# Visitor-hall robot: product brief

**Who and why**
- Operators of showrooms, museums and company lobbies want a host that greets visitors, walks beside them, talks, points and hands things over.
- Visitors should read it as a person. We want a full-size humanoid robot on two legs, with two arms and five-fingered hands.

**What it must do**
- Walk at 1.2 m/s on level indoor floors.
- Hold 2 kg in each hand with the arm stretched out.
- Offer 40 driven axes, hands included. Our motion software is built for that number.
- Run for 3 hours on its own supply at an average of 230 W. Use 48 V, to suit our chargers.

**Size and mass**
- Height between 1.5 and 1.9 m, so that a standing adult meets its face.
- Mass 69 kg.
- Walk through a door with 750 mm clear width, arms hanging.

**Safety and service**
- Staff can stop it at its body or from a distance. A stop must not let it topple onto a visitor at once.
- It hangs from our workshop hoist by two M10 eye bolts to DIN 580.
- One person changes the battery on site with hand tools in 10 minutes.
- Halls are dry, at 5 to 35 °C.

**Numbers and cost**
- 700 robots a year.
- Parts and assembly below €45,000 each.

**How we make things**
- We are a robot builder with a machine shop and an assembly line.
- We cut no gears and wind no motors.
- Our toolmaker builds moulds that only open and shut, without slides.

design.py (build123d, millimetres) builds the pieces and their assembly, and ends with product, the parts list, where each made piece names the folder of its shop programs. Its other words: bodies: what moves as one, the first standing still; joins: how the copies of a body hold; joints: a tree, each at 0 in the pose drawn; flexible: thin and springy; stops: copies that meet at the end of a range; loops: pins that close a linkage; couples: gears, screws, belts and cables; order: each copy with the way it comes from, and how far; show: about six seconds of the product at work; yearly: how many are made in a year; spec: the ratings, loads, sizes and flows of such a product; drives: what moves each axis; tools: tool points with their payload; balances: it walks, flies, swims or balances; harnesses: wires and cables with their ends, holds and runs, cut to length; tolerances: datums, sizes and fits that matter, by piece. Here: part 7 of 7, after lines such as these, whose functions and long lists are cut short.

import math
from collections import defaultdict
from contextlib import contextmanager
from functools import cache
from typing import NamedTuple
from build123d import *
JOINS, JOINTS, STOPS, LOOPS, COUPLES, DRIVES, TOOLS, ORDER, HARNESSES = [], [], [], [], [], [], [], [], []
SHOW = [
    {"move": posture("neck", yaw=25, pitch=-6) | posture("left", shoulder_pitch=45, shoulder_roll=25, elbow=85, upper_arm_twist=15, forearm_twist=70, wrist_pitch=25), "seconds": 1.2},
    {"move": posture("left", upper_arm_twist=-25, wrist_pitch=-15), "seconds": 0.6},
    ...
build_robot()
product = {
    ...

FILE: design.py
    # The dowels that line up the two bearings of each hip roll axis are reamed through both pieces at assembly
    "tolerances": {"together": [["Pelvis plate", "Pelvis bulkhead"], ["Pelvis plate", "Hip hanger"], ["Cradle cheek", "Hip cradle"]]},
    # Supply rails
    #   48 V, 45 A (80 A peak): battery with its BMS and fuse > dock > battery cable > power board. Power button and charging socket reach the BMS through the dock
    #   48 V drives: through two MOSFET stop switches in series, whose gates a charge pump raises softly; over 56 V a chopper feeds the braking resistor through a 10 A fuse.
    #     The resistor's thermal cut-out lies in the second switch's enable line, and takes the battery off it
    #     each hip pitch and each knee: 18 A (50 A peak), 30 A fuse > leg trunk, AWG12 for 200 C; both ankles of a leg: 12 A, 15 A fuse > leg trunk > shin cable, 2 x AWG18
    #     each hip roll and each hip yaw: 11 A (21 A peak), 15 A fuse > hip feed, 2 x AWG18; neck: 12 V converter, 4 A fuse > neck feed
    #     each arm with its brakes and wrist: 17 A, 20 A fuse > arm feed, 2 x AWG18
    #     A driver gives its peak for 0.2 s at full speed, and less as its winding or bridge passes 100 C. The motion computer keeps the sum of all drives within the battery's rating
    #   12 V, three converters behind one 5 A fuse, not cut by the stop: motion computer, with inertial unit and stop receiver on a 0.5 A fuse each;
    #     perception computer; head (2 A fuse), both exhaust fans (1 A fuse) and chest lamps (0.5 A fuse)
    #   12 V on each wrist board, 5 A, behind a 3 A fuse: each wrist actuator 1 A, hand 4 A (3.6 A in a full grip), and on the hand board 1 A for each drive of the thumb
    # Drivers and inputs
    #   22 joint modules: each has its driver board, with the motor's phases, and the brake or the winding's thermistor, soldered in and both encoders on it.
    #     A leg's CAN bus, a screened twisted pair: hip yaw < hip roll < power board > hip pitch > knee > upper ankle > lower ankle.
    #     An arm's supply and CAN bus: arm feed > shoulder pitch > shoulder roll > upper arm twist > elbow > forearm twist > wrist board
    #   wrist actuators: own drivers, wrist leads; fingers: own drivers, soldered into the hand board; thumb: own drivers, thumb leads
    #   neck servos: own drivers, neck feed and neck cable; inertial unit: its cable, on the neck's bus
    #   all five CAN buses: bus trunk > motion computer; computer link > perception computer. Terminators: hip and ankle drivers, power board, hand boards
    #   depth cameras, rear camera and speaker: their cables > perception computer; lidar, display, microphones, ear lamps: hub > head data cable
    #   stop, by the button on the back or by radio: the receiver warns the motion computer at once, which crouches the robot; 2 s later its two
    #     contacts open one stop switch each. The computer reads the voltage behind each switch, and doesn't start again if one has stayed on
    "harnesses": HARNESSES,
    "balances": True,
    "spec": {"grams": 69000, "size": [None, None, 1690], "volts": 48, "watts": 230, "run_hours": 3},
    "show": SHOW,
}
